**Hand-over after customer visit: site heater for hire fleets**

The customer hires out plant to builders and farmers. In winter they need to heat and dry large, draughty, well-ventilated buildings: shells under construction, barns, vehicle sheds. They want a kerosene portable forced air heater that blows its heat straight into the building. It is middle-priced trade equipment: price counts, but a heater that comes back broken costs them more. Volume is 3,000 a year.

What they need:

- At least 160 kW of heat (gross) and at least 4,000 m³/h of air.
- Nine hours at full output on one filling, so that it runs overnight.
- No more than 2.0 m long (cord coiled), 920 mm wide for site doors, and 1,350 mm high for their van racks.
- No more than 140 kg without fuel.
- One person moves it over firm ground, even with a full tank, with no more than 450 N at the hands. Workers jerk on it, so whatever they hold it by must stand 600 N upward.
- It runs from an ordinary 120 V, 60 Hz, 15 A outlet with a NEMA 5-15 plug, and draws no more than 12 A once running.
- It holds a set room temperature by itself.
- It cuts the fuel if the flame goes out or the heater overheats. Switching off must stop the flame even if the electronics have failed.
- After switching off it cools itself down.
- A hand can't reach the fan from the intake end.

It will stand in dust and damp, and be knocked by other plant. It is used on level floors. Kerosene is filled from cans on site.

Processes and suppliers are open.

**Design reasoning**

**What nine hours and 160 kW ask for**

I choose a standard 4.5 gal/h oil nozzle, rated at 6.9 bar, and run it at 7.6 bar: 17.0 × √(7.6/6.9) = 17.9 L/h. At 37 MJ/L that is 184 kW gross. Nine hours burn 161 L. With about 5 L left under the pickup and some air space for expansion, the tank needs about 180 L.

A full tank is therefore heavier than the heater. 200 L weigh 160 kg, and this load sizes the wheels and the lift.

**Direct flame or heat exchanger**

An exchanger would keep the exhaust out of the room. Moving 160 kW through a wall at roughly 30 W/m²K and 400 K takes 13 m², or about 105 kg of 1 mm steel. That leaves 35 kg for everything else. The buildings are ventilated, so I fire directly into the air stream.

**The tank is the chassis**

A round tank of 180 L and the same 1,512 mm length would be 389 mm in diameter. My flat tank is 263 mm deep, so the round one would lift the barrel by 126 mm and use up all but 3 mm of the height limit. The flat tank measures 1,512 × 524 × 263 mm and holds about 200 L.

It is two drawn halves in 1.2 mm DC01, seam welded at a wide flange. The cage hoops lie on this flange and the wheel frame under it, and six bolts clamp all three together. No separate chassis is needed. Shallow ribs stiffen the large faces. A folded saddle on top carries the barrel, and its side wall carries the control box.

**A barrel that opens**

A one-piece tube would be simpler, but motor, burner and chamber would have to be fastened from its ends, 1.5 m apart. I split the barrel into two shells of 1 mm DC01, 606 mm across. The drive, the chamber and the guard drop into the lower one. Toward the outlet I estimate 210 °C, so both shells get silicone stove paint.

The stainless 304 chamber is 490 mm across and 965 mm long. That leaves 302 − 245 = 57 mm for cooling air all round. It reaches about 650 °C, and between its two rows of feet it grows 558 × 18.7e-6 × 630 = 6.6 mm, less what the shell grows. The rear feet are screwed fast. The front feet ride on shoulder screws in slots that allow 7 mm toward the outlet. A baffle holds the flame back at the mouth, and a spun cone of stainless 430 gathers the air.

**Fan, pump and one motor**

A 550 W motor at 1,725 rpm drives the fan at one end and the gear pump at the other, so fuel pressure exists only while air moves. The fan is 556 mm across with blades at 14°. At 0.2 m radius it advances 0.31 m a turn, so it sweeps 0.243 × 0.31 × 28.75 = 2.2 m³/s, or about 7,800 m³/h. Against the barrel's resistance I estimate 4,500 m³/h. The tips clear the guide ring by 22 mm.

The four blades are aluminium 5052, riveted to a 4 mm steel spider. The motor tray is 3 mm steel with 36 mm lips, to keep its lowest vibration above the running speed of 28.75 Hz. I estimate 38 Hz at worst.

**Fuel that stops by itself**

The pump draws through a screen and a bowl filter. Its regulator sends the surplus back under the fuel's surface. All lines are 6 × 1 mm steel tube.

The solenoid valve is closed at rest. A 71 °C limit thermostat is wired in series with its coil, and the panel switch is to break the live to valve and igniter. Both circuits are to run over the control board's tracks, but neither may depend on its program. A phototransistor watches the flame's root, tilted 45° so that it looks at the chamber wall. The controller is to read it, the room sensor and the knob; the model has only the board with potentiometer, lamp and display, and an air slot, with neither controller nor room sensor yet. The switch leaves the motor's supply alone, so the fan can run on and cool the chamber.

**Two wheels and a foot**

Four castors would roll when knocked. Two 305 mm wheels and a fixed front foot park the heater by friction. The axle sits 176 mm behind the tank's middle, and the handle bar 1,102 mm ahead of the axle. Dry, I estimate 140 N at the bar. Full fuel adds 1,570 × 176/1,102 = 250 N, together 390 N.

Each wheel then carries about 1,210 N, 66 mm outside the frame. The 20 mm C45 axle sees 1,210 × 66/785 = 102 MPa, against at least 305 MPa yield, so a bump may nearly triple the load.

I size the handle for 600 N. Its 32 × 1.5 mm crossbar, taken as free at its ends, bends to 600 × 690/4/1,047 = 99 MPa, against 235 MPa yield. With the whole jerk at one end, the arm's upper bolt hole governs: 600 × 212/760 = 167 MPa.

**Making 3,000 a year**

- Tank halves and rear head are drawn, with large radii and sloped ribs. Their holes are pierced afterwards.
- Shells are laser cut with all holes, folded at the seams and rolled, so they keep one section from end to end.
- Saddle, tray, covers and most brackets are cut and folded, with holes clear of the bends. Blades, feet, deflectors and the brackets between barrel and cage are stamped.
- The cone is spun, so its wall opens one way.
- Tubes, fuel lines and guard wires are CNC bent, with straights for the clamp. The guard is resistance welded.
- The burner head is die-cast A380 with 3 mm walls and draft. Its five vanes don't overlap, so the die needs no slides for them.
- Necks, drain boss and fan hub are turned from weldable S235.
- Wheel hubs, cap, knob and coupling are injection moulded, and tyres compression moulded.

Motor, pump, filter, valve, nozzle, electrodes, igniter, sensors, switch, cord and fasteners are bought.

**Order of assembly**

Weld, leak test and coat the tank with its saddle. Fit cap, gauge, igniter and cord. Screw on the lower shell and push in the fuel pickup. Drop in the drive, built up on its tray, then the guide ring, and the chamber with its burner. Connect the lines. Add cone, guard and upper shell, then the control board and cover. Bolt on hoops, wheel frame, rails and handle, and finally the wheels. Test earth and insulation, fire the heater and set the pressure.

**Check against the brief**

- Heat: met, 184 kW by calculation. A 650,000 BTU/h label needs 190 kW, so the pressure would have to rise to about 8.2 bar, or the label come down.
- Air: to be tested; 4,500 m³/h is an estimate.
- Nine hours: met, over ten.
- Size: met, 1,737 × 835 × 1,221 mm with the cord coiled, against 2,000 × 920 × 1,350 mm. Sticking straight out, the cord makes it 1,833 mm.
- Mass: to be weighed; about 126 kg before sheet guard, prop, intake bar and thicker ring, which leaves 14 kg for them.
- Moving it with a full tank: to be tested, both lift and push. I estimate the lift at 390 N before the guard is added, which leaves 60 N at the bar for it.
- 600 N jerk: to be tested. The handle holds, but the guide ring passes barrel load into the saddle, and I estimate its margin at only 1.3 under the handle load and 1.2 with a full tank. The ring must be thicker; by how much has to be worked out with the saddle, since a stiffer ring draws more load.
- Supply: met, 850/120 = 7.1 A, or about 8 A at a power factor of 0.9, against 12 A. The 20 A fuse doesn't protect the 15 A cord against a small overload; it must become a 15 A time-lag fuse, tested on cold starts.
- Switching off: not shown yet. The board's tracks, still to be drawn, must put the switch in the live to valve and igniter.
- Overheating: to be tested. The wiring cuts the fuel when the limit opens, but the limit sits in the incoming air and must be shown to get warm enough in time.
- Room temperature, flame loss and cooling run: to be tested, once the controller, its program and the room sensor exist.
- Hand and fan: met. The ring gaps are 12.5 mm. The centre is open, but the pump fills most of it and leaves about 20 mm at its sides, and the fan is over 300 mm further in.
- Dust and damp: open. The board lies bare behind a 194 × 4 mm air slot; it must be lacquered, and the box tested in spray.
- Knocks: open. The rear hoop ends 398 mm short of the intake, so the shell round the fan is uncaged and needs a bar there.
- Filling from cans: to be tried; the 108 mm above the neck admits a spout, not the can.
- Price: not costed; this has to be done for 3,000 a year before release.

**Weak spots**

- The tank has no baffles. A quarter full, the heater tips back on a nose-up slope of about 6.5°, so it needs level ground, and it is wheeled with the foot just clear. A prop behind the wheels must meet the floor before that angle, yet let the foot lift.
- The handle is above the outlet, so the heater must cool before it is moved. The shell near the outlet is too hot to touch. A vented sheet guard, fixed to the cage so that the upper shell can still come out, must cover shell and cone there and reach under the handle bar. It must be tested at full output, and its weight must keep the lift under 450 N.
- Cleaning the fuel filter means undoing 16 screws and taking off the upper shell. The cage's top bars force it out endways, with only 1.5 mm a side between the hoops. The intake guard must come off by itself, so that the bowl can be unscrewed from that end.
- The blades' lowest vibration, estimated at 63 Hz, is close to the 57.5 Hz at which they pass the tray's wake. A blade could crack and fly off, so the spider must be retuned, clear of both 57.5 Hz and three times the speed, 86 Hz, and tested.

The model that follows still has the old fuse, guide ring, spider and intake guard, and neither prop, sheet guard, intake bar nor finished control board with its room sensor. I won't release it for production until all eight are in and tested, and the open tests above are passed.

design.py (build123d, millimetres) builds the pieces and their assembly, and ends with product, the parts list, where each made piece names the folder of its shop programs. Part 1 of 3:

FILE: design.py
"""Kerosene forced-air heater, 650,000 BTU/h. The outlet faces -x, the control box -y."""
from math import copysign, cos, pi, radians, sin, sqrt, tan

from build123d import *


# Sheet and fasteners
THIN, SHEET, THICK = 1, 1.2, 1.5
CLEAR, PILOT, BOLT_HOLE, GROMMET_HOLE = 5.5, 3.7, 6.6, 20  # for ST4.8 screws and M6 bolts
FLANGE_HOLE, SEAM_HOLE, AXLE_HOLE = 8, 6.5, 20.5
PIPE, PIPE_PITCH, PIPE_DRILL = 9.73, 0.907, 8.8  # R1/8 pipe thread
NOZZLE_THREAD, NOZZLE_PITCH, NOZZLE_DRILL = 14.29, 1.058, 13.25  # 9/16-24 UNEF nozzle thread

# Tank
SEAM, TANK_L, TANK_W, HALF_H = 310, 1512, 524, 130
TANK_R, EDGE_R, ROOT_R, FLANGE, LIP = 80, 20, 10, 39, 9
PANEL_W, EMBOSS, SLOPE = 358, 3, 30
POCKET_X, POCKET_W, POCKET_Y, DIMPLE_Y, DIMPLE_R = 310, 44, 194, 222, 6
TOP_RIB_X, RIB_W, TOP_RIB_L = -646, 50, 272
FLOOR_RIBS, FLOOR_RIB_L = range(-560, 561, 140), 340
NECK_Y, GAUGE_X, CAP_X, NECK_BORE, NECK_THREAD, NECK_H = -215, 80, 167, 34, 42, 18
NECK_FOOT, NECK_COLLAR, NECK_RELIEF, NECK_SEAT, NECK_PITCH = (54, 2), 48, (38, 4, 8), (36, 2), 3
CAP_D, CAP_H, CAP_WALL, CAP_LOBES, CAP_THREAD = 72, 15, 2.5, 8, 9.5
GASKET, GASKET_T, GASKET_SET = (41, 30), 2, 1.7
CAP_RECESS = 0.5  # the ceiling lies back inside the gasket's seat, so that the seat can be cut flat in one pass
DRAIN_X, DRAIN_HOLE, BOSS_D, BOSS_H = 620, 16, 30, 12  # tipped back, the tank's edge meets the floor before the plug
PICKUP_X, PICKUP_D, SCREEN_L, SCREEN_UP, LINE_UP = 706, 30, 55, 3, 7  # screen and lines end so far above the tank's underside
DECK = SEAM + HALF_H

# Barrel; angles run from the top toward the control box
AXIS, BARREL_R, BARREL_L = 780, 303, 1520
BORE_R = BARREL_R - THIN
SEAM_Y, SEAM_GAP, UPPER_Y, LOWER_Y, SEAM_LIP, LIP_A, SEAM_BEND = 314, 0.6, 327.5, 322, 10, 3, 2
SEAM_FLAT_A, SEAM_SPLIT_X = 87, 320  # the rolls leave a flat beside each flange, and a slit parts it into lengths that the brake takes
SEAM_X = [-712.5 + 285 * k for k in range(6)]
THIRDS, SIDE_A, SEAT_A, FOOT_A = (0, 120, 240), 101.5, 141.5, 173
CONE_SCREW_X, STANDOFF_X, RING_SCREW_X, TRAY_SCREW_X = -748, (-570, -12), 445, (488, 665)
CONE_X, CONE_L, CONE_R, CONE_RIM, CONE_SPIGOT, CONE_MOUTH = -865, 130, 297, 13, 43, 540
RING_X, RING_W, RING_ARC = 425, 70, 315
NOTCH_X, NOTCH_W = 700, 56
SHELL_GROMMET_AT, LINE_CLIP_AT = [(300, 180), (620, 180), (270, 163)], (520, 165)  # the spark leads have the first grommet to themselves
SHOULDER, SLIDE_SLOT, SLIDE_SHIFT = (6, 1.8), (14.5, 6.5), -3  # the front standoffs slide 6 toward the outlet as the chamber heats
P_CLIP_AXIS, P_CLIP_LEGS = (11.5, 5.3), 1.6  # a 6 mm P-clip: its tube lies so far from the screw and above the seat

# Saddle and control box
SADDLE_X, SADDLE_Y = (-484, 738), 177
SEAT_X = (-460, -40, 410, 727)
BOX_X, BOX_Y, BOX_Z, BOX_RISE = (446, 717), -222, (441.5, 533), 16
BOX_LAP = 10  # the roof's edge is turned down and lies on the saddle's lip
BOX_SCREW_X, BOX_SCREW_Z = (436, 727), (457, 520)
KNOB_AT, LAMP_AT, WINDOW_AT, SWITCH_AT = (480, 472), (478, 511), (514.5, 506), (699, 475)
KNOB_D, KNOB_H, KNOB_Z, WINDOW, VENT_AT, VENT = 42, 22, 19.6, (35, 27), (606, 452), (194, 4)
PANE, DISPLAY, DISPLAY_UP = (WINDOW[0] + 8, WINDOW[1] + 8, 5), (25, 19, 8), 16  # the display stands right behind the pane
FUSE_AT, CORD_AT, PLUG_X = (-199, 506), (-151, 478), 870
WALL_GROMMET_AT, EARTH_X, EARTH_Z, COVER_EARTH_AT = (692, 472), 702, (514, 496), (-208, 515)
IGNITER_AT, IGNITER_WINDOW, IGNITER_SCREWS = (200, 482), (84, 52), (104, 56)
BOARD_AT, BOARD, BOARD_T, SPACER_H = (455, 450), (215, 72), 1.6, 16
BOARD_HOLES = [(x, y) for x in (5, 108, 210) for y in (5, 67)]
TERMINALS, TERMINAL_PITCH = {"J1": (200, 34), "J3": (200, 13)}, 9.52  # 32 A screw terminals for mains and motor
SOCKETS = {"J4": (156, 31, 7.92), "J7": (156, 41, 11.88), "J8": (160, 53, 15.84), "J5": (94, 6, 2.5)}  # place and pitch: no two take the same plug

# Chamber and burner
CHAMBER_X, CHAMBER_R, HEAD_X, HEAD_RIM = -735, 245, 215, 15
STANDOFF_L, STANDOFF_W, BAFFLE_X, BAFFLE_D = 48, 32, -728, 360
BURNER_HOLE, AIR_HOLE, AIR_R, VANES = 130, 44, 115, 5
CUP_R, CUP_H, CAST_WALL, VANE_R, VANE_LEAN, VANE_H, VANE_SCREW = 46, 36, 3, 87, 22, 32, (77, 11)
STEM_D, STEM_Z, PAD_R, PAD_Z, CAST_DRAFT = 20, (22, 78), 18, 50, 3
NOZZLE_TAIL, NOZZLE_ROOM = 20, 23  # the nozzle's thread and strainer behind its seat, and the socket for them
NIPPLE_HEX, VALVE_L, SPARK_GAP, SPARK_T = 6, 36, 3.5, 8
DEFLECTOR_R, DEFLECTOR_W, DEFLECTOR_L, DEFLECTOR_A, DEFLECTOR_SCREWS = 185, 96, 95, 65, [(-32, 11), (32, 11)]
EYE_A, EYE_R, EYE_D, EYE_HOLE, EYE_SCREWS = 196, 180, 14, 10, [(0, -16), (0, 16)]
EYE_TILT, EYE_L = 45, 45

# Motor (NEMA 48 frame, 1/2 inch shaft), fan and pump
MOTOR_X, MOTOR_D, MOTOR_L, SHAFT_H, SHAFT_D, SHAFT_FLAT = 490, 143, 140, 76, 12.7, 5.2
MOTOR_BOLTS = [(x, y) for x in (525, 595) for y in (-54, 54)]  # NEMA 48 feet: 2 3/4 x 4 1/4 inch
TRAY_X, TRAY_GROMMET_AT, TRAY_THREAD = (472, 678), (640, -165), 5
TRAY_T, TRAY_LIP = 3, 36  # stiff enough to put the drive's lowest mode well above the motor's 29 Hz
CAPACITOR_AT, CAPACITOR_D, CAPACITOR_UP, CLIP_T, CLIP_SCREW_X = (546, -200), 50, 31.5, 0.6, (-8, 8)
HOOD_Y, HOOD_W, HOOD_H, HOOD_SCREW_Y = -190, 120, 68, (-230, -150)
FAN_X, FAN_R, BLADES, PITCH, CAMBER, CHORD = 412, 278, 4, 14, 8, 190
SPIDER_R, SPIDER_T = 58, 4  # stiff enough to put the blades' lowest mode above twice the motor's speed
ROOT_ROUND, PAD_ROUND = 6, 3  # each arm's neck is rounded into the disc and into its blade's pad
RIVETS = [(80, 2), (112, -7), (112, 11)]
HUB_D, HUB_L, HUB_SPIGOT, HUB_SCREW_Z = 28, 24, 20, 15
COUPLING_X, PUMP_X, PUMP, PUMP_SHAFT, PUMP_FLAT, COLLAR_SCREW_X = 641, 684, (76, 90, 44), 8, 3, 676
FILTER_Y, FILTER_PORT, OUTLET_AT, RETURN_Z = -14, (24, 17), (696, 15), -25
FILTER_H, BOWL_H, BOWL_BORE, BOWL_THREAD, BOWL_PITCH, BOWL_NECK = 34, 58, 32, 36, 1.5, 6
LINE_D, LINE_WALL, LINE_BEND, ELBOW_H, ELBOW_SEAT, LINE_Y, PLUG_H = 6, 1, 12, 13, 18, 6, 19

# Fan guard
GUARD_X, GUARD_R, GUARD_PITCH, GUARD_RINGS, WIRE = 742, 61, 17.5, 14, 5
SPOKE_R, LOOP_A, LOOP_W, LOOP_R, LOOP_BEND = (50, 300.3), 10, 52, 314, 5
SIDE_SLOT_A = (107, 125.6)  # open upward, so that the guard drops in

# Cage and wheels
TUBE_D, TIGHT_R, TOP_R, RAIL_R, FOOT_R = 32, 64, 90, 135, 115
HOOP_X, HOOP_Y, FRAME_Y, CAGE_Z, KINK_Z, HOOP_FOOT = (-682, 346), 345, 284, 1205, (580, 674), 509
FOOT_BOLTS, SPARE_HOLE_X, RAIL_Z, RAIL_BOLT_Z = (179, 458), 444, 961, (991, 1041)
HANDLE_REACH, HANDLE_Z, HANDLE_BOLT_Z = 212, 910, (957, 1096)
HANDLE_R = 80  # leaves a straight between the bends for the clamp
HAT_W, HAT_BOLT, HAT_H, HAT_T = 48, 36, 26, 2
FOOT_X, FOOT_RAKE, AXLE_X = -708, 15, 176
LEG_A, FLAT_L, FLAT_END = 57, 45, 25  # the legs behind the wheels
WHEEL_D, WHEEL_W, WHEEL_Y, RIM_D, RIM_W, WHEEL_WALL, SPOKES = 305, 62, 350, 196, 54, 3, 8
NAVE_D, NAVE_L, AXLE_THREAD, WASHER = 50, 64, 16, (30, 17, 3)
AXLE_D, AXLE_STUD, NAVE_BORE, BUSH_D, BUSH_WALL, TUBE_WALL, FRAME_WALL = 20, 20, 20.25, 25, 2, 1.5, 2

UP = (Align.CENTER, Align.CENTER, Align.MIN)
DOWN = (Align.CENTER, Align.CENTER, Align.MAX)
CUT, KEEP = Mode.SUBTRACT, Mode.INTERSECT


def place(at, z, x=None):
    return Location(Plane(at, x_dir=x, z_dir=z))


def radial(x, angle, r=BARREL_R):
    """A place on the barrel, z pointing outward."""
    return Rot(X=angle) * Pos(x, 0, r)


def axial(x):
    """A place on the barrel's axis, z pointing to the rear and y up."""
    return place((x, 0, AXIS), (1, 0, 0), (0, 1, 0))


def tangent(r, angle, along=0):
    """(y, z) on the line that touches a circle at an angle from its top."""
    a = radians(angle)
    return r * sin(a) - along * cos(a), r * cos(a) + along * sin(a)


def tangent_at(r, angle, z):
    return (r - z * cos(radians(angle))) / sin(radians(angle)), z


def both_sides(half):
    return [(-y, z) for y, z in reversed(half)] + half


def holes(places, d, depth=8):
    with Locations(*places):
        Cylinder(d / 2, depth, mode=CUT)


def strip(plane, points, t, width, r=None):
    """Sheet bent along its middle line, with an inside radius of one thickness."""
    with BuildPart() as bent:
        with BuildSketch(plane):
            with BuildLine():
                FilletPolyline(*points, radius=(r or t) + t / 2)
            trace(line_width=t)
        extrude(amount=width / 2, both=True)
    return bent.part


def tube(points, radii, d=TUBE_D, wall=TUBE_WALL):
    with BuildPart() as bent:
        with BuildLine() as path:
            FilletPolyline(*points, radius=radii)
        with BuildSketch(Plane(path.line @ 0, z_dir=path.line % 0)):
            Circle(d / 2)
            if wall:
                Circle(d / 2 - wall, mode=CUT)
        sweep()
    return bent.part


def turned(*outline):
    with BuildPart() as body:
        with BuildSketch(Plane.XZ):
            Polygon(*outline, align=None)
        revolve(axis=Axis.Z)
    return body.part


def sleeve(d, bore, length):
    with BuildPart() as body:
        Cylinder(d / 2, length, align=UP)
        Hole(bore / 2)
    return body.part


def hexagon(flats, z0, z1):
    with BuildPart() as body:
        with BuildSketch(Plane.XY.offset(z0)):
            RegularPolygon(flats / 2, 6, major_radius=False)
        extrude(amount=z1 - z0)
    return body.part


def d_shaft(d, flat, z0, z1, draft=0):
    with BuildPart() as body:
        with BuildSketch(Plane.XY.offset(z0)):
            Circle(d / 2)
            with Locations((0, flat + d / 2)):
                Rectangle(d, d, mode=CUT)
        extrude(amount=z1 - z0, taper=draft)
    return body.part


# ---------------------------------------------------------------- tank
HOOP_BOLT_X = [HOOP_X[0] + b for b in FOOT_BOLTS] + [HOOP_X[1] - b for b in reversed(FOOT_BOLTS)]
FLANGE_HOLES = [(x, y) for x in (*HOOP_BOLT_X, SPARE_HOLE_X) for y in (-FRAME_Y, FRAME_Y)]
TOP_HOLES = [((GAUGE_X, NECK_Y), NECK_BORE), ((CAP_X, NECK_Y), NECK_BORE), ((PICKUP_X, 0), PICKUP_D)]
SPREAD = tan(radians(SLOPE / 2))  # how far the far face of a sloped wall lies off, per thickness


def dent(length, width, r, z, inset):
    """The tool for a pressed hollow in a face at height z."""
    grow = 2 * (inset * SPREAD + 2 * EMBOSS / tan(radians(SLOPE)))
    with BuildPart() as tool:
        with BuildSketch(Plane.XY.offset(z + EMBOSS - inset).rotated((180, 0, 0))):
            RectangleRounded(length + grow, width + grow, r + grow / 2)
        extrude(amount=2 * EMBOSS, taper=90 - SLOPE)
    return tool.part


def pockets(inset):
    return [at * dent(POCKET_W, 100, 4, HALF_H, inset) for at in GridLocations(2 * POCKET_X, 2 * POCKET_Y + 100, 2, 2)]


def tank_tub(inset, height):
    with BuildPart() as tub:
        with BuildSketch(Plane.XY.offset(-5)):
            RectangleRounded(TANK_L - 2 * inset, TANK_W - 2 * inset, TANK_R - inset)
        extrude(amount=height + 5 - inset)
        fillet(tub.edges().group_by(Axis.Z)[-1], EDGE_R - inset)
    return tub.part


def tank_form(inset, flange):
    """All that lies under a half's outer face (inset 0) or inner face (inset SHEET)."""
    with BuildPart() as form:
        with BuildSketch(Plane.XY.offset(SHEET - inset)):
            RectangleRounded(TANK_L + 2 * (flange - inset), TANK_W + 2 * (flange - inset), TANK_R + flange - inset)
        extrude(amount=-30 - inset)
        fillet(form.edges().group_by(Axis.Z)[-1], 4 - inset)
        add(tank_tub(inset, HALF_H))
        root = form.faces().filter_by(Axis.Z).filter_by_position(Axis.Z, -1, 2)[0].inner_wires()[0]
        fillet(root.edges(), ROOT_R + inset)
    return form.part


def top_form(inset):
    with BuildPart() as panel:
        y, z = PANEL_W / 2 - inset * SPREAD, HALF_H + EMBOSS - inset
        with BuildSketch(Plane.YZ):
            Polygon(*both_sides([(y, z), (y + 40 / tan(radians(SLOPE)), z - 40)]), align=None)
        extrude(amount=TANK_L, both=True)
        add(tank_tub(inset, HALF_H + EMBOSS), mode=KEEP)
    with BuildPart() as form:
        add([tank_form(inset, FLANGE), panel.part])
        with Locations((TOP_RIB_X, 0)):
            add(dent(RIB_W, TOP_RIB_L, RIB_W / 2 - 1, HALF_H + EMBOSS, inset), mode=CUT)
        add(pockets(inset), mode=CUT)
        with Locations((0, 0, HALF_H - EMBOSS + DIMPLE_R - 1)), GridLocations(2 * POCKET_X, 2 * DIMPLE_Y, 2, 2):
            Sphere(DIMPLE_R + inset, mode=CUT)
    return form.part


def bottom_form(inset):
    with BuildPart() as form:
        add(tank_form(inset, FLANGE + 20))
        with Locations(*[(x, 0) for x in FLOOR_RIBS]):
            add(dent(RIB_W, FLOOR_RIB_L, RIB_W / 2 - 1, HALF_H, inset), mode=CUT)
        add(pockets(inset), mode=CUT)
    return form.part


def make_tank_top():
    with BuildPart() as half:
        add(top_form(0))
        add(top_form(SHEET), mode=CUT)
        split(bisect_by=Plane.XY.offset(SHEET - LIP))
        holes(FLANGE_HOLES, FLANGE_HOLE)
        for at, d in TOP_HOLES:
            holes([(*at, HALF_H)], d, 12)
    return half.part


def make_tank_bottom():
    """Drawn upside down, as it is pressed; its flange lies inside the top's lip."""
    with BuildPart() as half:
        add(bottom_form(0))
        add(bottom_form(SHEET), mode=CUT)
        with BuildSketch():
            RectangleRounded(TANK_L + 2 * (FLANGE - 5), TANK_W + 2 * (FLANGE - 5), TANK_R + FLANGE - 5)
        extrude(amount=2 * HALF_H, mode=KEEP)
        holes(FLANGE_HOLES, FLANGE_HOLE)
        holes([(DRAIN_X, 0, HALF_H)], DRAIN_HOLE)
    return half.part


def make_tank_neck():
    (foot, foot_h), (relief, z0, z1), (seat, seat_h) = NECK_FOOT, NECK_RELIEF, NECK_SEAT
    with BuildPart() as neck:
        for d, top in ((foot, foot_h), (NECK_COLLAR, z0), (relief, z1)):
            Cylinder(d / 2, top, align=UP)
        with Locations((0, 0, NECK_H)):
            Cylinder(NECK_THREAD / 2, NECK_H - z1, align=DOWN)
            chamfer(neck.edges().group_by(Axis.Z)[-1], 1)
            CounterBoreHole(NECK_BORE / 2, seat / 2, seat_h)
    return neck.part


def make_drain_boss():
    with BuildPart() as boss:
        Cylinder(BOSS_D / 2, BOSS_H, align=UP)
        chamfer(boss.edges().group_by(Axis.Z)[-1], 1)
        Hole(6)  # M12
    return boss.part


def cap_body(inset, top):
    with BuildPart() as body:
        with BuildSketch():
            Circle(CAP_D / 2 - inset)
            with PolarLocations(CAP_D / 2 + 3, CAP_LOBES, 180 / CAP_LOBES):
                Circle(9 + inset, mode=CUT)
        extrude(amount=top, taper=1.5)
    return body.part


def make_fuel_cap(bore=NECK_THREAD):
    ceiling = CAP_H - CAP_WALL
    with BuildPart() as cap:
        add(cap_body(0, CAP_H))
        add(cap_body(CAP_WALL, ceiling), mode=CUT)
        add(turned((bore / 2, 0), (NECK_THREAD / 2 + 1.8, 0), (NECK_THREAD / 2 + 2.1, ceiling), (bore / 2 - (bore < NECK_THREAD) * 0.3, ceiling)))
        add(turned((0, CAP_H), (19, CAP_H), (18, CAP_H + 1.2), (9, CAP_H + 1.2), (8, CAP_H + 0.4), (5, CAP_H + 0.4), (4, CAP_H + 1.2), (0, CAP_H + 1.2)))
        with Locations((0, 0, ceiling)):
            Cone(NECK_SEAT[0] / 2, NECK_SEAT[0] / 2 - CAP_RECESS, CAP_RECESS, align=UP, mode=CUT)
        holes([(0, 0, CAP_H)], 1.6)  # the tank breathes here
    return cap.part


def make_cap_gasket():
    return sleeve(*GASKET, GASKET_T)


# ---------------------------------------------------------------- barrel
CHORD_R = sqrt(BORE_R**2 - 14**2)  # a flat tab of 28 touches the bore with its edges
SEAT_SCREWS = [radial(x, a, BARREL_R + SHEET) for x in SEAT_X for a in (SEAT_A, -SEAT_A)]
RING_SEATS = [radial(SEAT_X[2], a) for a in (SEAT_A, -SEAT_A)]
TRAY_SCREWS = [radial(x, a) for x in TRAY_SCREW_X for a in (SIDE_A, -SIDE_A)]
HAT_BOLTS = [radial(HOOP_X[0] + x, a) for x in (-HAT_BOLT, HAT_BOLT) for a in (SIDE_A, -SIDE_A)]
CROWN_R = sqrt(BORE_R**2 - (STANDOFF_W / 2) ** 2)
LOWER_SCREWS = [radial(x, a) for x in (CONE_SCREW_X, STANDOFF_X[1]) for a in THIRDS[1:]]
TOP_SCREWS = [radial(x, 0) for x in (CONE_SCREW_X, STANDOFF_X[1], RING_SCREW_X)]
SLIDE_SCREWS = [radial(STANDOFF_X[0], a, CROWN_R) for a in THIRDS]
FOOT_SCREWS = [radial(PICKUP_X + 12, a, CHORD_R - THIN) * Rot(X=180) for a in (FOOT_A, -FOOT_A)]
LINE_CLIP = radial(*LINE_CLIP_AT, sqrt(BORE_R**2 - P_CLIP_AXIS[0] ** 2)) * Rot(X=180)
SHELL_GROMMETS = [radial(*at, BARREL_R + 0.1) for at in SHELL_GROMMET_AT]
SEAM_HOLES = [(x, y) for x in SEAM_X for y in (-SEAM_Y, SEAM_Y)]
SADDLE_SCREWS = [s for s in SEAT_SCREWS if s.position.X != SEAT_X[2]]
LOWER_HOLES = [(LOWER_SCREWS + TRAY_SCREWS + RING_SEATS, CLEAR), (SADDLE_SCREWS + FOOT_SCREWS + [LINE_CLIP], PILOT), (HAT_BOLTS, BOLT_HOLE), (SHELL_GROMMETS, GROMMET_HOLE)]
GUARD_SLOT = (WIRE + 1, LOOP_W + WIRE + 1)


def half_shell(side, edge, lip, slides):
    """Half of the barrel with its two seam flanges; side is 1 above the axis and -1 below."""
    r, z = BARREL_R - THIN / 2, (SEAM_GAP + THIN) / 2
    (y0, z0), (y1, _) = tangent(r, SEAM_FLAT_A), tangent_at(r, SEAM_FLAT_A, z)
    ends = [(edge - THIN, z), (edge - THIN + lip * tan(radians(LIP_A)), z - lip)] if lip else [(edge, z)]
    with BuildPart() as shell:
        with BuildSketch(Plane.YZ):
            with BuildLine():
                ThreePointArc((-y0, side * z0), (0, side * r), (y0, side * z0))
                for s in (-1, 1):
                    FilletPolyline(*[(s * u, side * v) for u, v in ((y0, z0), (y1, z), *ends)], radius=SEAM_BEND + THIN / 2)
            trace(line_width=THIN)
        extrude(amount=BARREL_L / 2, both=True)
        with BuildSketch():  # the flanges' corners are cut off
            with GridLocations(BARREL_L, 2 * UPPER_Y + 2, 2, 2):
                Rectangle(30, 30, rotation=45)
                Rectangle(44, 11)
        extrude(amount=20, both=True, mode=CUT)
        with Locations((SEAM_SPLIT_X, 0)):
            Box(1.5 * THIN, 3 * UPPER_Y, 2 * (SEAM_BEND + 2 * THIN), mode=CUT)
            with GridLocations(0, 2 * UPPER_Y, 1, 2):
                Box(1.5 * THIN, SEAM_LIP, 3 * SEAM_LIP, mode=CUT)
        holes(SEAM_HOLES, CLEAR if lip else SEAM_HOLE)
        with BuildSketch(*[Plane(at) for at in slides]):
            with Locations((SLIDE_SHIFT, 0)):
                SlotOverall(*SLIDE_SLOT)
        extrude(amount=5, mode=CUT)
    return shell.part

def make_upper_shell():
    with BuildPart() as shell:
        add(half_shell(1, UPPER_Y, SEAM_LIP, SLIDE_SCREWS[:1]))
        holes(TOP_SCREWS, CLEAR)
        with Locations(radial(GUARD_X, 0)):
            Box(*GUARD_SLOT, 10, mode=CUT)
    return shell.part


def make_lower_shell():
    a0, a1 = SIDE_SLOT_A
    with BuildPart() as shell:
        add(half_shell(-1, LOWER_Y, 0, SLIDE_SCREWS[1:]))
        for places, d in LOWER_HOLES:
            holes(places, d)
        with BuildSketch(*[Plane(radial(GUARD_X, a) * Rot(X=90)) for a in (a0, -a1)]):
            Rectangle(GUARD_SLOT[0], 10)
        revolve(axis=Axis.X, revolution_arc=a1 - a0, mode=CUT)
        with BuildSketch(Plane.XY.offset(-BARREL_R)):
            SlotCenterPoint((BARREL_L / 2, 0), (NOTCH_X, 0), NOTCH_W)
        extrude(amount=5, both=True, mode=CUT)
    return shell.part


CONE_LINE = [(CONE_MOUTH / 2, 0), (CONE_R, 0), (CONE_R, CONE_RIM), (BORE_R, CONE_L - CONE_SPIGOT), (BORE_R, CONE_L)]
CONE_SCREWS = [Rot(Z=90 + a) * place((BORE_R, 0, CONE_SCREW_X - CONE_X), (1, 0, 0)) for a in THIRDS]


def make_outlet_cone():
    with BuildPart() as cone:
        with BuildSketch(Plane.XZ) as wall:
            Polygon(*CONE_LINE, *[(r - THIN * (r > CONE_MOUTH / 2), z + THIN * (z == 0)) for r, z in reversed(CONE_LINE)], align=None)
            for inset in (0, THIN):
                fillet(wall.vertices().sort_by_distance((CONE_R - inset, inset))[0], 5 - inset)
        revolve(axis=Axis.Z)
        holes(CONE_SCREWS, PILOT)
    return cone.part


def make_guide_ring():
    with BuildPart() as ring:
        with BuildSketch(Plane.YZ.offset(RING_X)):
            with BuildLine():
                CenterArc((0, 0), BORE_R - THICK / 2, 90 - RING_ARC / 2, RING_ARC)
            trace(line_width=THICK)
        extrude(amount=RING_W / 2, both=True)
        holes(RING_SEATS + TOP_SCREWS[-1:], PILOT)
    return ring.part


# ---------------------------------------------------------------- saddle and control box
FLOOR = DECK + EMBOSS


def near(x, z, y=-SADDLE_Y):
    return place((x, y, z), (0, -1, 0), (1, 0, 0))


def far(x, z, y=SADDLE_Y):
    return place((x, y, z), (0, 1, 0), (-1, 0, 0))


BOARD_PLACE = near(*BOARD_AT, -SADDLE_Y - SPACER_H)
SPACERS = [near(BOARD_AT[0] + x, BOARD_AT[1] + y) for x, y in BOARD_HOLES]
IGNITER_PLACE = far(*IGNITER_AT)
EARTHS = [*[near(EARTH_X, z) for z in EARTH_Z], place((BOX_X[0] + THIN, *COVER_EARTH_AT), (1, 0, 0), (0, 0, 1))]  # the cord's own stud, the bonding stud, the cover's
IGNITER_HOLES = [[Pos(s * pitch / 2, 0, SHEET) for s in (-1, 1)] for pitch in IGNITER_SCREWS]


def make_saddle():
    y, r = SADDLE_Y - SHEET / 2, BARREL_R + SHEET / 2
    knee = AXIS + (r - y * sin(radians(SEAT_A))) / cos(radians(SEAT_A))
    tip = tangent(r, SEAT_A, 15)
    half = [(y, FLOOR + SHEET / 2), (y, knee), (tip[0], AXIS + tip[1])]
    with BuildPart() as saddle:
        add(strip(Plane.YZ.offset(sum(SADDLE_X) / 2), both_sides(half), SHEET, SADDLE_X[1] - SADDLE_X[0]))
        holes([Pos(Z=AXIS) * s for s in SEAT_SCREWS], CLEAR)
        holes([near(BOX_SCREW_X[1], z) for z in BOX_SCREW_Z], CLEAR)
        holes([near(BOX_SCREW_X[0], z) for z in BOX_SCREW_Z] + [IGNITER_PLACE * s for s in IGNITER_HOLES[0]], PILOT)
        holes(SPACERS, 4)
        holes([near(*WALL_GROMMET_AT)], GROMMET_HOLE)
        holes([(PICKUP_X, 0, FLOOR)], PICKUP_D + 14)
        with Locations(IGNITER_PLACE):
            Box(*IGNITER_WINDOW, 8, mode=CUT)
    return saddle.part


def make_cord_bracket(side=-1):
    x, y, foot = SADDLE_X[1] - THICK / 2, SADDLE_Y - SHEET - THICK / 2, FLOOR + SHEET + THICK / 2
    z0, z1, y0, y1 = FLOOR + 6, BOX_SCREW_Z[1] + 7, NOTCH_W / 2, y - 5
    with BuildPart() as bracket:
        add(strip(Plane.XY.offset((z0 + z1) / 2), [(x - 20, side * y), (x, side * y), (x, side * y0)], THICK, z1 - z0))
        add(strip(Plane.XZ.offset(-side * (y0 + y1) / 2), [(x - 16, foot), (x, foot), (x, z0 + 5)], THICK, y1 - y0))  # the foot
        holes([axial(x)], 2 * BARREL_R + 4)
        if side < 0:
            holes([near(BOX_SCREW_X[1], z, -y) for z in BOX_SCREW_Z], PILOT)
            with BuildSketch(Plane.YZ.offset(x)):  # two flats keep the cord bushing from turning
                with Locations(CORD_AT):
                    Circle(15.9 / 2)
                    Rectangle(20, 14.3, mode=KEEP)
            extrude(amount=2, both=True, mode=CUT)
    return bracket.part


def make_far_bracket():
    return make_cord_bracket(1)


def make_control_cover():
    (x0, x1), (z0, z1), h = BOX_X, BOX_Z, THIN / 2
    y, back = BOX_Y + h, -SADDLE_Y - h
    eave, rise = Vector(y, z1 - h), Vector(1, 0).rotate(Axis.Z, BOX_RISE)
    seat, fall = Vector(tangent(1, -SEAT_A)), Vector(1, 0).rotate(Axis.Z, SEAT_A - 180)
    ridge = eave + rise * ((BARREL_R + SHEET + h + 0.1 - (eave - Vector(0, AXIS)).dot(seat)) / rise.dot(seat))
    knee, top = ridge + fall * ((back - 1.5 * THIN - ridge.X) / fall.X), z1 - 3.5
    gable = [(p.X, p.Y - THIN) for p in (eave + rise * (1.5 * THIN / rise.X), ridge, knee)]
    with BuildPart() as cover:
        add(strip(Plane.YZ.offset((x0 + x1) / 2), [(y + 35, z0 + h), (y, z0 + h), eave, eave + rise * 6], THIN, x1 - x0 - 5))
        add(strip(Plane.YZ.offset((x0 + x1) / 2), [eave + rise * 3, ridge, ridge + fall * BOX_LAP], THIN, x1 - x0))  # the roof covers the end walls
        add(strip(Plane.XY.offset((z0 + z1) / 2), [(x0 - 19, back), (x0 + h, back), (x0 + h, y), (x1 - h, y), (x1 - h, back), (x1 + 19, back)], THIN, z1 - z0 - 7))
        with BuildSketch(Plane.YZ.offset(x0), Plane.YZ.offset(x1 - THIN)):
            Polygon((gable[0][0], top), (knee.X, top), *reversed(gable), align=None)
        extrude(amount=THIN)
        holes([near(x, z) for x in BOX_SCREW_X for z in BOX_SCREW_Z], CLEAR)
        with BuildSketch(Plane.YZ.offset(x1)):  # two flats keep the fuse holder from turning
            with Locations(FUSE_AT):
                Circle(12.7 / 2)
                Rectangle(20, 11.9, mode=KEEP)
        extrude(amount=-THIN, mode=CUT)
        with BuildSketch(Plane.XZ.offset(-BOX_Y)):
            with Locations(KNOB_AT):
                Circle(KNOB_D / 2 + 1)
            with Locations(LAMP_AT):
                Circle(CLEAR / 2)
            with Locations(WINDOW_AT):
                Rectangle(*WINDOW)
            with Locations(SWITCH_AT):
                Rectangle(13, 19.2)
            with Locations(VENT_AT):  # room air for the sensor
                SlotOverall(*VENT)
        extrude(amount=-2, mode=CUT)
    return cover.part


def make_window():
    with BuildPart() as window:
        with BuildSketch():
            RectangleRounded(*PANE)
        extrude(amount=THICK)
    return window.part


def knob_room():
    r = KNOB_D / 2
    return turned((0, 0), (r + 1, 0), (r + 0.9, 3), (r - 2.1, 3), (r - 3, KNOB_H - 2), (0, KNOB_H - 2))


def make_knob():
    with BuildPart() as knob:
        Cone(KNOB_D / 2, KNOB_D / 2 - 1, KNOB_H, align=UP)
        fillet(knob.edges().group_by(Axis.Z)[-1], 2.5)
        Cone(KNOB_D / 2 + 3, KNOB_D / 2 + 2.8, 5, align=UP)  # a skirt keeps it behind the cover
        add(knob_room(), mode=CUT)
        Cone(4.2, 4.5, KNOB_H - 1, align=UP)
        add(d_shaft(6.04, 1.52, 0, 7, 0.6), mode=CUT)  # 6 mm D shaft
        add(d_shaft(5.2, 1.3, 0, KNOB_H - 2, 0.6), mode=CUT)
        with Locations((0, 13, KNOB_H)):  # the pointer
            Cone(1.4, 2.4, 1.2, mode=CUT)
    return knob.part


def make_control_board():
    with BuildPart() as board:
        Box(*BOARD, BOARD_T, align=Align.MIN)
        holes(BOARD_HOLES, 4)
        holes([(KNOB_AT[0] - BOARD_AT[0], KNOB_AT[1] - BOARD_AT[1] + y) for y in (-4.8, 4.8)], 2)  # for the potentiometer's lugs
    return board.part


def make_igniter_cover():
    with BuildPart() as cover:
        with BuildSketch():
            RectangleRounded(IGNITER_SCREWS[0] + 18, IGNITER_WINDOW[1] + 14, 4)
        extrude(amount=SHEET)
        holes(IGNITER_HOLES[0] + IGNITER_HOLES[1], CLEAR)
    return cover.part


# ---------------------------------------------------------------- chamber and burner
FIFTHS = [Rot(Z=360 / VANES * k) for k in range(VANES)]
DEFLECTORS = [Rot(Z=18) * turn * Pos(DEFLECTOR_R, 0) for turn in FIFTHS]
EYE = Rot(Z=EYE_A) * Pos(EYE_R, 0)
EYE_SEAT = Rot(Y=EYE_TILT) * Pos(Z=EYE_L)
LIMIT = Pos(Z=THIN / 2) * Rot(X=-DEFLECTOR_A) * Pos(0, -60, THIN / 2)
LIMIT_SCREWS = [LIMIT * Pos(x, 0, 0.7) for x in (-12, 12)]
BURNER_SCREWS = [turn * Pos(*VANE_SCREW, CAST_WALL) for turn in FIFTHS]
HEAD_SCREWS = [d * Pos(*s, THIN) for d in DEFLECTORS for s in DEFLECTOR_SCREWS] + [EYE * Pos(*s, THIN) for s in EYE_SCREWS]
HEAD_HOLES = [(Pos(), BURNER_HOLE), (EYE, EYE_HOLE), *[(Rot(Z=44) * turn * Pos(AIR_R, 0), AIR_HOLE) for turn in FIFTHS], *[(s, PILOT) for s in BURNER_SCREWS + HEAD_SCREWS]]
PAD = Pos(-PAD_R, 0, PAD_Z) * Rot(Y=-88.5)  # the spark plug's seat has the casting's draft
CHAMBER_L = HEAD_X + HEAD_RIM - CHAMBER_X


def make_chamber():
    return sleeve(2 * CHAMBER_R, 2 * (CHAMBER_R - THIN), CHAMBER_L)


def head_form(inset, height):
    with BuildPart() as form:
        with Locations((0, 0, inset - THIN)):
            Cylinder(CHAMBER_R - THIN - inset, height + THIN - inset, align=UP)
        fillet(form.edges().group_by(Axis.Z)[0], 5 - inset)
    return form.part


def make_rear_head():
    with BuildPart() as head:
        add(head_form(0, HEAD_RIM))
        add(head_form(THIN, HEAD_RIM), mode=CUT)
        for at, d in HEAD_HOLES:
            holes([at], d, 10)
    return head.part


def make_baffle():
    r = sqrt((CHAMBER_R - THIN) ** 2 - 12**2) - THICK / 2
    with BuildPart() as baffle:
        Cylinder(BAFFLE_D / 2, THICK)
        with PolarLocations(0, 3, 30):
            add(strip(Plane.XZ, [(BAFFLE_D / 2 - 10, 0), (r, 0), (r, 28)], THICK, 24))
    return baffle.part


def make_standoff():
    x, z0, z1 = STANDOFF_L / 2, CHAMBER_R + SHEET / 2, CROWN_R - SHEET / 2
    with BuildPart() as standoff:
        add(strip(Plane.XZ, both_sides([(x, z1), (x, z0), (x + 16, z0)]), SHEET, STANDOFF_W))
        holes([(0, 0, z1)], PILOT)
    return standoff.part


def make_deflector():
    a = radians(DEFLECTOR_A)
    with BuildPart() as deflector:
        add(strip(Plane.YZ, [(20, THIN / 2), (0, THIN / 2), (-DEFLECTOR_L * cos(a), THIN / 2 + DEFLECTOR_L * sin(a))], THIN, DEFLECTOR_W))
        holes(DEFLECTOR_SCREWS, CLEAR)
        holes(LIMIT_SCREWS, 2.2)
    return deflector.part


def make_photocell_bracket():
    h = THIN / 2
    knee, tip = [(EYE_SEAT * Pos(x, 0, -h)).position for x in (15, -13)]
    with BuildPart() as bracket:
        add(strip(Plane.XZ, [(-12, h), (knee.X, h), (knee.X, knee.Z), (tip.X, tip.Z)], THIN, 46))
        holes(EYE_SCREWS, CLEAR)
        holes([(0, 0)], EYE_HOLE + 2)
        holes([EYE_SEAT], EYE_D)
    return bracket.part


def vane_shadow():
    """The room under a vane, which the die's lower half fills."""
    with BuildPart() as room:
        with BuildSketch(Plane.YZ.offset(30)):
            Polygon((-2, 0), (-2 - VANE_LEAN, VANE_H), (-4 - VANE_LEAN, 0), align=None)
        extrude(amount=VANE_R)
    return room.part


def cup_room():
    with BuildPart() as room:
        Cone(CUP_R - CAST_WALL, CUP_R - CAST_WALL - 1.2, CUP_H - CAST_WALL, align=UP)
        fillet(room.edges().group_by(Axis.Z)[-1], 1.5)
    return room.part


def spark_slot():
    with BuildPart() as slot:
        with BuildSketch(Plane.XY.offset(CUP_H - CAST_WALL)):
            with Locations((-23.5, 0)):
                RectangleRounded(23, 26, 3)
        extrude(amount=CAST_WALL, taper=-CAST_DRAFT)
    return slot.part


def burner_casting():
    z0, z1 = STEM_Z
    with BuildPart() as vane:
        with BuildSketch(Plane.YZ.offset(30)):
            Polygon((-2, 0), (2, 0), (2 - VANE_LEAN, VANE_H), (-2 - VANE_LEAN, VANE_H), align=None)
        extrude(amount=VANE_R)
        with BuildSketch():  # the foot
            with Locations((VANE_R - 21, 0)):
                Rectangle(30, 19, align=Align.MIN)
        extrude(amount=CAST_WALL, taper=CAST_DRAFT)
        split(bisect_by=Plane(Pos(VANE_R, 0) * Rot(Y=89)), keep=Keep.BOTTOM)
        with Locations(VANE_SCREW):
            Cone(CLEAR / 2, CLEAR / 2 + CAST_WALL * tan(radians(CAST_DRAFT)), CAST_WALL, align=UP, mode=CUT)
    with BuildPart() as patch:  # turns the cup's draft round under each vane
        add(vane_shadow())
        Cone(CUP_R + 0.3, CUP_R + 1.3, VANE_H, align=UP, mode=KEEP)
    with BuildPart() as head:
        Cone(CUP_R, CUP_R - 1.2, CUP_H, align=UP)
        with Locations(*FIFTHS):
            add([vane.part, patch.part])
        add(cup_room(), mode=CUT)
        add(spark_slot(), mode=CUT)
        add(turned((0, z0), (STEM_D / 2, z0), (STEM_D / 2 + 0.4, CUP_H - CAST_WALL), (STEM_D / 2 + 0.4, CUP_H), (STEM_D / 2, z0 + NOZZLE_ROOM),
                   (STEM_D / 2 - 1.8, z0 + NOZZLE_ROOM + 2), (STEM_D / 2 - 2.4, z1), (0, z1)))
        with BuildSketch(Plane.XY.offset(CUP_H - CAST_WALL)):
            with Locations((-12, 0)):
                Rectangle(2 * (PAD_R - 12 + (PAD_Z - CUP_H + CAST_WALL) * tan(radians(1.5))), 9)
        extrude(amount=PAD_Z + 12 - CUP_H, taper=1.5)
    return head.part


def make_burner_head():
    z0, z1 = STEM_Z
    with BuildPart() as head:
        add(burner_casting())
        add(turned((0, z0), (NOZZLE_THREAD / 2, z0), (NOZZLE_THREAD / 2, z0 + 10), (NOZZLE_DRILL / 2, z0 + 10), (NOZZLE_DRILL / 2, z0 + NOZZLE_ROOM),
                   (PIPE_DRILL / 2, z0 + NOZZLE_ROOM + 1.3), (PIPE_DRILL / 2, z1 - 10), (PIPE / 2, z1 - 10), (PIPE / 2, z1), (0, z1)), mode=CUT)
        with Locations(PAD):
            add(turned((0, 1), (2, 1), (2, -8), (1.65, -8), (1.65, -9.5), (0.1, -10.4), (0, -10.4)), mode=CUT)
    return head.part


# ---------------------------------------------------------------- motor tray, fan and fuel lines
TRAY_Z = -SHAFT_H
HOOD_SCREWS = [place((x, y, TRAY_Z + TRAY_LIP / 2), (s, 0, 0)) for x, s in zip(TRAY_X, (-1, 1)) for y in HOOD_SCREW_Y]
HOOD_GROMMET = far(TRAY_GROMMET_AT[0] - 25, TRAY_Z + 30, HOOD_Y + HOOD_W / 2 + 0.75)  # for the motor's leads
CLIP_SCREWS = [Pos(*CAPACITOR_AT, TRAY_Z) * Pos(x, 0, CLIP_T) for x in CLIP_SCREW_X]
TRAY_TAPPED = TRAY_SCREWS + CLIP_SCREWS
BLADE_SEAT = Pos(0, -20, SPIDER_T / 2) * Rot(X=PITCH) * Pos(0, 22, -SPIDER_T / 2)
ARMS = [Rot(Z=45 + 360 / BLADES * k) for k in range(BLADES)]


def make_motor_tray(tapped=TRAY_THREAD):
    (x0, x1), z, r = TRAY_X, TRAY_Z - TRAY_T / 2, CHORD_R - TRAY_T / 2
    corner, lip = tangent_at(r, SIDE_A, z), (x1 - x0 - TRAY_T) / 2
    with BuildPart() as tray:
        with Locations(((x0 + x1) / 2, 0)):
            add(strip(Plane.YZ, both_sides([corner, tangent(r, SIDE_A, 14)]), TRAY_T, x1 - x0 - 5 * TRAY_T))
            add(strip(Plane.XZ, both_sides([(lip, z), (lip, TRAY_Z + TRAY_LIP)]), TRAY_T, 2 * corner[0] - 4 * TRAY_T))
        holes(TRAY_TAPPED, tapped, 4 * TRAY_T)
        holes(HOOD_SCREWS, CLEAR)
        holes([(*at, z) for at in MOTOR_BOLTS], BOLT_HOLE)
        holes([(*TRAY_GROMMET_AT, z)], GROMMET_HOLE)
    return tray.part


def make_capacitor_cover():
    (x0, x1), top, low = TRAY_X, TRAY_Z + HOOD_H, TRAY_Z + TRAY_T + 0.5
    x, y = (x1 - x0 - SHEET) / 2 - TRAY_T, HOOD_W / 2
    with BuildPart() as cover:
        with Locations(((x0 + x1) / 2, HOOD_Y)):
            add(strip(Plane.XZ, both_sides([(x, top), (x, low)]), SHEET, HOOD_W - 5))
            add(strip(Plane.YZ, both_sides([(y, top), (y, low)]), SHEET, 2 * x - 5))
        holes([at * Pos(Z=-TRAY_T) for at in HOOD_SCREWS], PILOT)
        holes([HOOD_GROMMET], GROMMET_HOLE)
    return cover.part


def make_capacitor_clip():
    r = (CAPACITOR_D + CLIP_T) / 2
    jaw = tangent(r - 0.2, 60, 3)
    half = [tangent_at(r, 120, CLIP_T / 2 - CAPACITOR_UP), tangent_at(r, 120, 0), jaw, (jaw[0] + 4, jaw[1] + 7)]
    with BuildPart() as clip:
        add(strip(Plane.YZ, both_sides([(y, z + CAPACITOR_UP) for y, z in half]), CLIP_T, 30, 3))
        holes([(x, 0) for x in CLIP_SCREW_X], CLEAR)
    return clip.part


def make_fan_spider():
    a, z = radians(PITCH), SPIDER_T / 2
    with BuildPart() as arm:
        add(strip(Plane.YZ.offset(96), [(-55, z), (-20, z), (-20 + 44 * cos(a), z + 44 * sin(a))], SPIDER_T, 60))
        with Locations((0, -55)):
            Box(100, 31, SPIDER_T, align=Align.MIN)
        fillet(arm.edges().filter_by(Axis.Z).sort_by_distance((SPIDER_R, 0, z))[0], PAD_ROUND)
        holes([BLADE_SEAT * Pos(r) for r in RIVETS], 4.1)
    with BuildPart() as spider:
        Cylinder(SPIDER_R, SPIDER_T, align=UP)
        with Locations(*ARMS):
            add(arm.part)
        fillet(spider.edges().filter_by(Axis.Z).sort_by_distance((0, 0, z))[:2 * BLADES], ROOT_ROUND)
        holes([(0, 0)], HUB_SPIGOT + 0.2)
    return spider.part


def make_fan_blade():
    a, z, wing = radians(CAMBER), -SHEET / 2, CHORD / 2 - 35
    with BuildPart() as blade:
        add(strip(Plane.YZ, both_sides([(35, z), (35 + (wing + 5) * cos(a), z - (wing + 5) * sin(a))]), SHEET, 2 * FAN_R + 2))
        with BuildSketch() as outline:
            half = [(62, 42), (125, CHORD / 2), (FAN_R - 25, CHORD / 2), (FAN_R - 3, 42)]
            Polygon(*half, *[(x, -y) for x, y in reversed(half)], align=None)
            fillet(outline.vertices().filter_by(lambda v: abs(v.Y) > 50), 25)
        extrude(amount=-20, mode=KEEP)
        holes(RIVETS, 4.1)
    return blade.part


def make_fan_hub():
    bore, r, z = SHAFT_D / 2 + 0.015, HUB_D / 2, SPIDER_T + HUB_L
    with BuildPart() as hub:
        add(turned((bore, 0), (HUB_SPIGOT / 2, 0), (HUB_SPIGOT / 2, SPIDER_T), (r, SPIDER_T), (r, z), (bore, z)))
        holes([place((0, r, HUB_SCREW_Z), (0, 1, 0))], 6, 2 * r)
    return hub.part


def make_pump_coupling():
    with BuildPart() as coupling:
        add(turned((0, 0), (9.5, 0), (9.2, 13.5), (7, 13.5), (6.7, 26), (0, 26)))
        add(d_shaft(SHAFT_D + 0.4, SHAFT_FLAT + 0.2, 0, 11.5, 0.6), mode=CUT)
        add(d_shaft(PUMP_SHAFT + 0.4, PUMP_FLAT + 0.2, 26, 13.5, 0.6), mode=CUT)
    return coupling.part


DOWNWARD = (0, 0, -1)
FILTER_Z = AXIS - PUMP[1] / 2

ELBOWS = {"suction": place((PICKUP_X, FILTER_Y - FILTER_PORT[0], FILTER_Z - FILTER_PORT[1]), (0, -1, 0), DOWNWARD),
          "return": place((PICKUP_X, PUMP[0] / 2, AXIS + RETURN_Z), (0, 1, 0), DOWNWARD),
          "outlet": place((OUTLET_AT[0], -PUMP[0] / 2, AXIS + OUTLET_AT[1]), (0, -1, 0), DOWNWARD),
          "valve": place((HEAD_X + STEM_Z[1] + NIPPLE_HEX + VALVE_L, 0, AXIS), (1, 0, 0), DOWNWARD)}
SEATS = {name: tuple((at * Pos(ELBOW_SEAT, 0, ELBOW_H)).position) for name, at in ELBOWS.items()}
PICKUP_Z, LINE_END = SEAM - HALF_H + SCREEN_UP + SCREEN_L, SEAM - HALF_H + LINE_UP


def tank_line(seat, y):
    return [seat, (*seat[:2], AXIS - 255), (PICKUP_X, y, AXIS - 255), (PICKUP_X, y, LINE_END)]


def pressure_line(pump, valve):
    """It passes under the fan, along the shell, through its clip."""
    _, y, z = (Pos(Z=AXIS) * LINE_CLIP * Pos(0, -P_CLIP_AXIS[0], P_CLIP_AXIS[1])).position
    return [pump, (*pump[:2], pump[2] - 26), (pump[0], y, pump[2] - 60), (pump[0], y, z), (valve[0], y, z), (valve[0], y, valve[2] - 130), (*valve[:2], valve[2] - 45), valve]


SUCTION_PATH = tank_line(SEATS["suction"], -LINE_Y)  # it runs down inside the screen, so that the upper windows may lie dry
RETURN_PATH = tank_line(SEATS["return"], LINE_Y)  # it ends under the fuel, so that the pump keeps its prime
PRESSURE_PATH = pressure_line(SEATS["outlet"], SEATS["valve"])


def make_suction_line():
    return tube(SUCTION_PATH, LINE_BEND, LINE_D, LINE_WALL)


def make_return_line():
    return tube(RETURN_PATH, LINE_BEND, LINE_D, LINE_WALL)


def make_pressure_line():
    return tube(PRESSURE_PATH, LINE_BEND, LINE_D, LINE_WALL)


def make_pickup_plug():
    r = PICKUP_D / 2
    with BuildPart() as plug:
        add(turned((0, -10), (r - 1, -10), (r + 1.8, -5), (r + 1.8, 0), (r + 4, 0), (r + 3, PLUG_H), (0, PLUG_H)))
        holes([(0, -LINE_Y), (0, LINE_Y)], LINE_D - 0.7, 3 * PLUG_H)
    return plug.part


def make_pickup_bracket():
    r, y, z = CHORD_R - THIN / 2, NOTCH_W / 2 - 5, FLOOR + PLUG_H - 0.5 + THIN / 2 - AXIS
    knee = (y, (r - y * sin(radians(FOOT_A))) / cos(radians(FOOT_A)))
    with BuildPart() as bracket:
        add(strip(Plane.YZ.offset(PICKUP_X + 3), both_sides([(y, z), knee, tangent(r, FOOT_A, 14)]), THIN, 38))
        holes(FOOT_SCREWS, CLEAR)
        with Locations((PICKUP_X - 10, 0, z)):
            Box(30, 2 * LINE_Y + LINE_D + 3, 4, mode=CUT)
    return bracket.part


# ---------------------------------------------------------------- fan guard
def loop_path():
    (r0, r1), a = SPOKE_R, radians(LOOP_A)
    half = [(LOOP_W / 2, LOOP_R), (LOOP_W / 2, r1 * cos(a)), (r1 * sin(a), r1 * cos(a)), (r0 * sin(a), r0 * cos(a))]
    return [(0, y, z) for y, z in both_sides(half)]


def make_guard_loop():
    return tube(loop_path(), LOOP_BEND, WIRE, 0)


def make_guard_spoke():
    return turned((0, SPOKE_R[0]), (WIRE / 2, SPOKE_R[0]), (WIRE / 2, SPOKE_R[1]), (0, SPOKE_R[1]))


def ring_radius(number):
    return GUARD_R + GUARD_PITCH * (number - 1)


def make_guard_ring(number):
    with BuildPart() as ring:
        Torus(ring_radius(number), WIRE / 2)
    return ring.part


# ---------------------------------------------------------------- cage and wheels
def mirrored(half):
    return half + [(x, -y, z) for x, y, z in reversed(half)]


HOOP_Z, FRAME_Z, RAIL_Y = SEAM + SHEET + TUBE_D / 2, SEAM - SHEET - TUBE_D / 2, HOOP_Y - TUBE_D
HAT_Z = AXIS + tangent(BARREL_R, SIDE_A)[1]
HOOP_PATH = mirrored([(HOOP_FOOT, -FRAME_Y, HOOP_Z), (0, -FRAME_Y, HOOP_Z), (0, -FRAME_Y, KINK_Z[0]), (0, -HOOP_Y, KINK_Z[1]), (0, -HOOP_Y, CAGE_Z)])
HOOP_RADII = [TIGHT_R] * 3 + [TOP_R] * 2 + [TIGHT_R] * 3
HOOP_HOLES = [at for s in (-1, 1) for at in [Pos(x, s * FRAME_Y, HOOP_Z) for x in FOOT_BOLTS] + [near(0, z, s * HOOP_Y) for z in (HAT_Z, *RAIL_BOLT_Z)]]
HANDLE_HOLES = [place((0, s * HOOP_Y, z), (-1, 0, 0)) for s in (-1, 1) for z in HANDLE_BOLT_Z]
HANDLE_PATH = mirrored([(0, -HOOP_Y, HANDLE_Z), (0, -HOOP_Y, CAGE_Z), (-HANDLE_REACH, -HOOP_Y, CAGE_Z)])
RAIL_PATH = [(HOOP_X[0], 0, RAIL_Z), (HOOP_X[0], 0, CAGE_Z), (HOOP_X[1], 0, CAGE_Z), (HOOP_X[1], 0, RAIL_Z)]
RAIL_HOLES = [near(x, z, 0) for x in HOOP_X for z in RAIL_BOLT_Z]
LEG = Vector(cos(radians(LEG_A)), 0, -sin(radians(LEG_A)))
AXLE_AT = Vector(AXLE_X, -FRAME_Y, WHEEL_D / 2)
FRAME_PATH = mirrored([tuple(AXLE_AT + LEG * FLAT_END), (AXLE_X - (FRAME_Z - WHEEL_D / 2) / tan(radians(LEG_A)), -FRAME_Y, FRAME_Z),
                       (FOOT_X + (FRAME_Z - TUBE_D / 2) * tan(radians(FOOT_RAKE)), -FRAME_Y, FRAME_Z), (FOOT_X, -FRAME_Y, TUBE_D / 2)])
FRAME_RADII = [TIGHT_R] * 2 + [FOOT_R] * 2 + [TIGHT_R] * 2
FRAME_HOLES = [Pos(x, y, FRAME_Z) for x in HOOP_BOLT_X[:3] for y in (-FRAME_Y, FRAME_Y)]
AXLE_HOLES = [near(AXLE_X, WHEEL_D / 2, y) for y in (-FRAME_Y, FRAME_Y)]
AXLE_Y = WHEEL_Y + NAVE_L / 2 + 0.5
BUSH_L = WHEEL_Y - NAVE_L / 2 - FRAME_Y - FRAME_WALL - 1.5


def make_rear_hoop():
    with BuildPart() as hoop:
        add(tube(HOOP_PATH, HOOP_RADII))
        holes(HOOP_HOLES, BOLT_HOLE, TUBE_D + 4)
    return hoop.part


def make_front_hoop():
    with BuildPart() as hoop:
        add(make_rear_hoop())
        holes(HANDLE_HOLES, BOLT_HOLE, TUBE_D + 4)
    return hoop.part


def make_handle():
    with BuildPart() as handle:
        add(tube(HANDLE_PATH, HANDLE_R))
        holes(HANDLE_HOLES, BOLT_HOLE, TUBE_D + 4)
    return handle.part


def make_side_rail():
    with BuildPart() as rail:
        add(tube(RAIL_PATH, RAIL_R))
        holes(RAIL_HOLES, BOLT_HOLE, TUBE_D + 4)
    return rail.part


def make_wheel_frame():
    wide, blend = pi * (TUBE_D - FRAME_WALL) / 2 + FRAME_WALL, 1.2 * TUBE_D
    with BuildPart() as end:
        for inset, mode in ((0, Mode.ADD), (FRAME_WALL, CUT)):
            with BuildSketch(Plane.XY.offset(FLAT_L + bool(inset))):
                RectangleRounded(wide - 2 * inset, 2 * FRAME_WALL - 1.7 * inset, 0.2)
            with BuildSketch(Plane.XY.offset(FLAT_L + blend)):
                RectangleRounded(TUBE_D - 2 * inset, TUBE_D - 2 * inset, TUBE_D / 2 - inset - 0.3)
            loft(mode=mode)
        with BuildSketch():
            RectangleRounded(wide, 2 * FRAME_WALL, 0.2)
        extrude(amount=FLAT_L)
    tips = [Plane(p, x_dir=LEG.cross(Vector(0, 1, 0)), z_dir=-LEG) for p in (FRAME_PATH[0], FRAME_PATH[-1])]
    round_from = [tuple(p.origin - LEG * (FLAT_L + blend)) for p in tips]
    with BuildPart() as frame:
        add(tube([round_from[0], *FRAME_PATH[1:-1], round_from[1]], FRAME_RADII, wall=FRAME_WALL))
        with Locations(*tips):
            add(end.part)
        holes(FRAME_HOLES, BOLT_HOLE, TUBE_D + 4)
        holes(AXLE_HOLES, AXLE_HOLE)
    return frame.part


def make_tube_bracket():
    """A hat whose crown stands upright on the hoop and whose feet lean with the shell."""
    x, h, crown = HAT_W / 2, HAT_T / 2, HOOP_Y - TUBE_D / 2 - HAT_T / 2
    feet = Plane(radial(0, SIDE_A, BARREL_R + h))
    with BuildPart() as bracket:
        add(strip(Plane.XY.offset(HAT_Z - AXIS), both_sides([(x, -crown), (x, 40 - crown)]), HAT_T, HAT_H))
        split(bisect_by=feet.offset(2 * HAT_T))
        with Locations(feet):
            for s in (-1, 1):
                add(strip(Plane.XZ, [(s * x, 2 * HAT_T), (s * x, 0), (s * (HAT_BOLT + 11), 0)], HAT_T, HAT_H / sin(radians(SIDE_A))))
        holes([near(0, HAT_Z - AXIS, -crown), *[radial(s * HAT_BOLT, SIDE_A) for s in (-1, 1)]], BOLT_HOLE)
    return bracket.part


def make_axle():
    r, thread = AXLE_D / 2, AXLE_THREAD / 2
    half = [(r, AXLE_Y), (thread, AXLE_Y), (thread, AXLE_Y + AXLE_STUD), (0, AXLE_Y + AXLE_STUD)]
    return turned(*[(x, -z) for x, z in reversed(half)], *half)


def make_bushing():
    return sleeve(BUSH_D, BUSH_D - 2 * BUSH_WALL, BUSH_L)

def nave_cores():
    """The nave is cored from the inner side; its outer face is closed."""
    with BuildPart() as cores:
        with BuildSketch(Plane.XY.offset(-NAVE_L / 2)):
            Circle(NAVE_D / 2 - 2.4)
            Circle(NAVE_BORE / 2 + WHEEL_WALL, mode=CUT)
            with PolarLocations(NAVE_D / 4, SPOKES):
                Rectangle(NAVE_D / 2, 0.6 * WHEEL_WALL, mode=CUT)
        extrude(amount=NAVE_L - WHEEL_WALL, taper=0.55)
    return cores.part
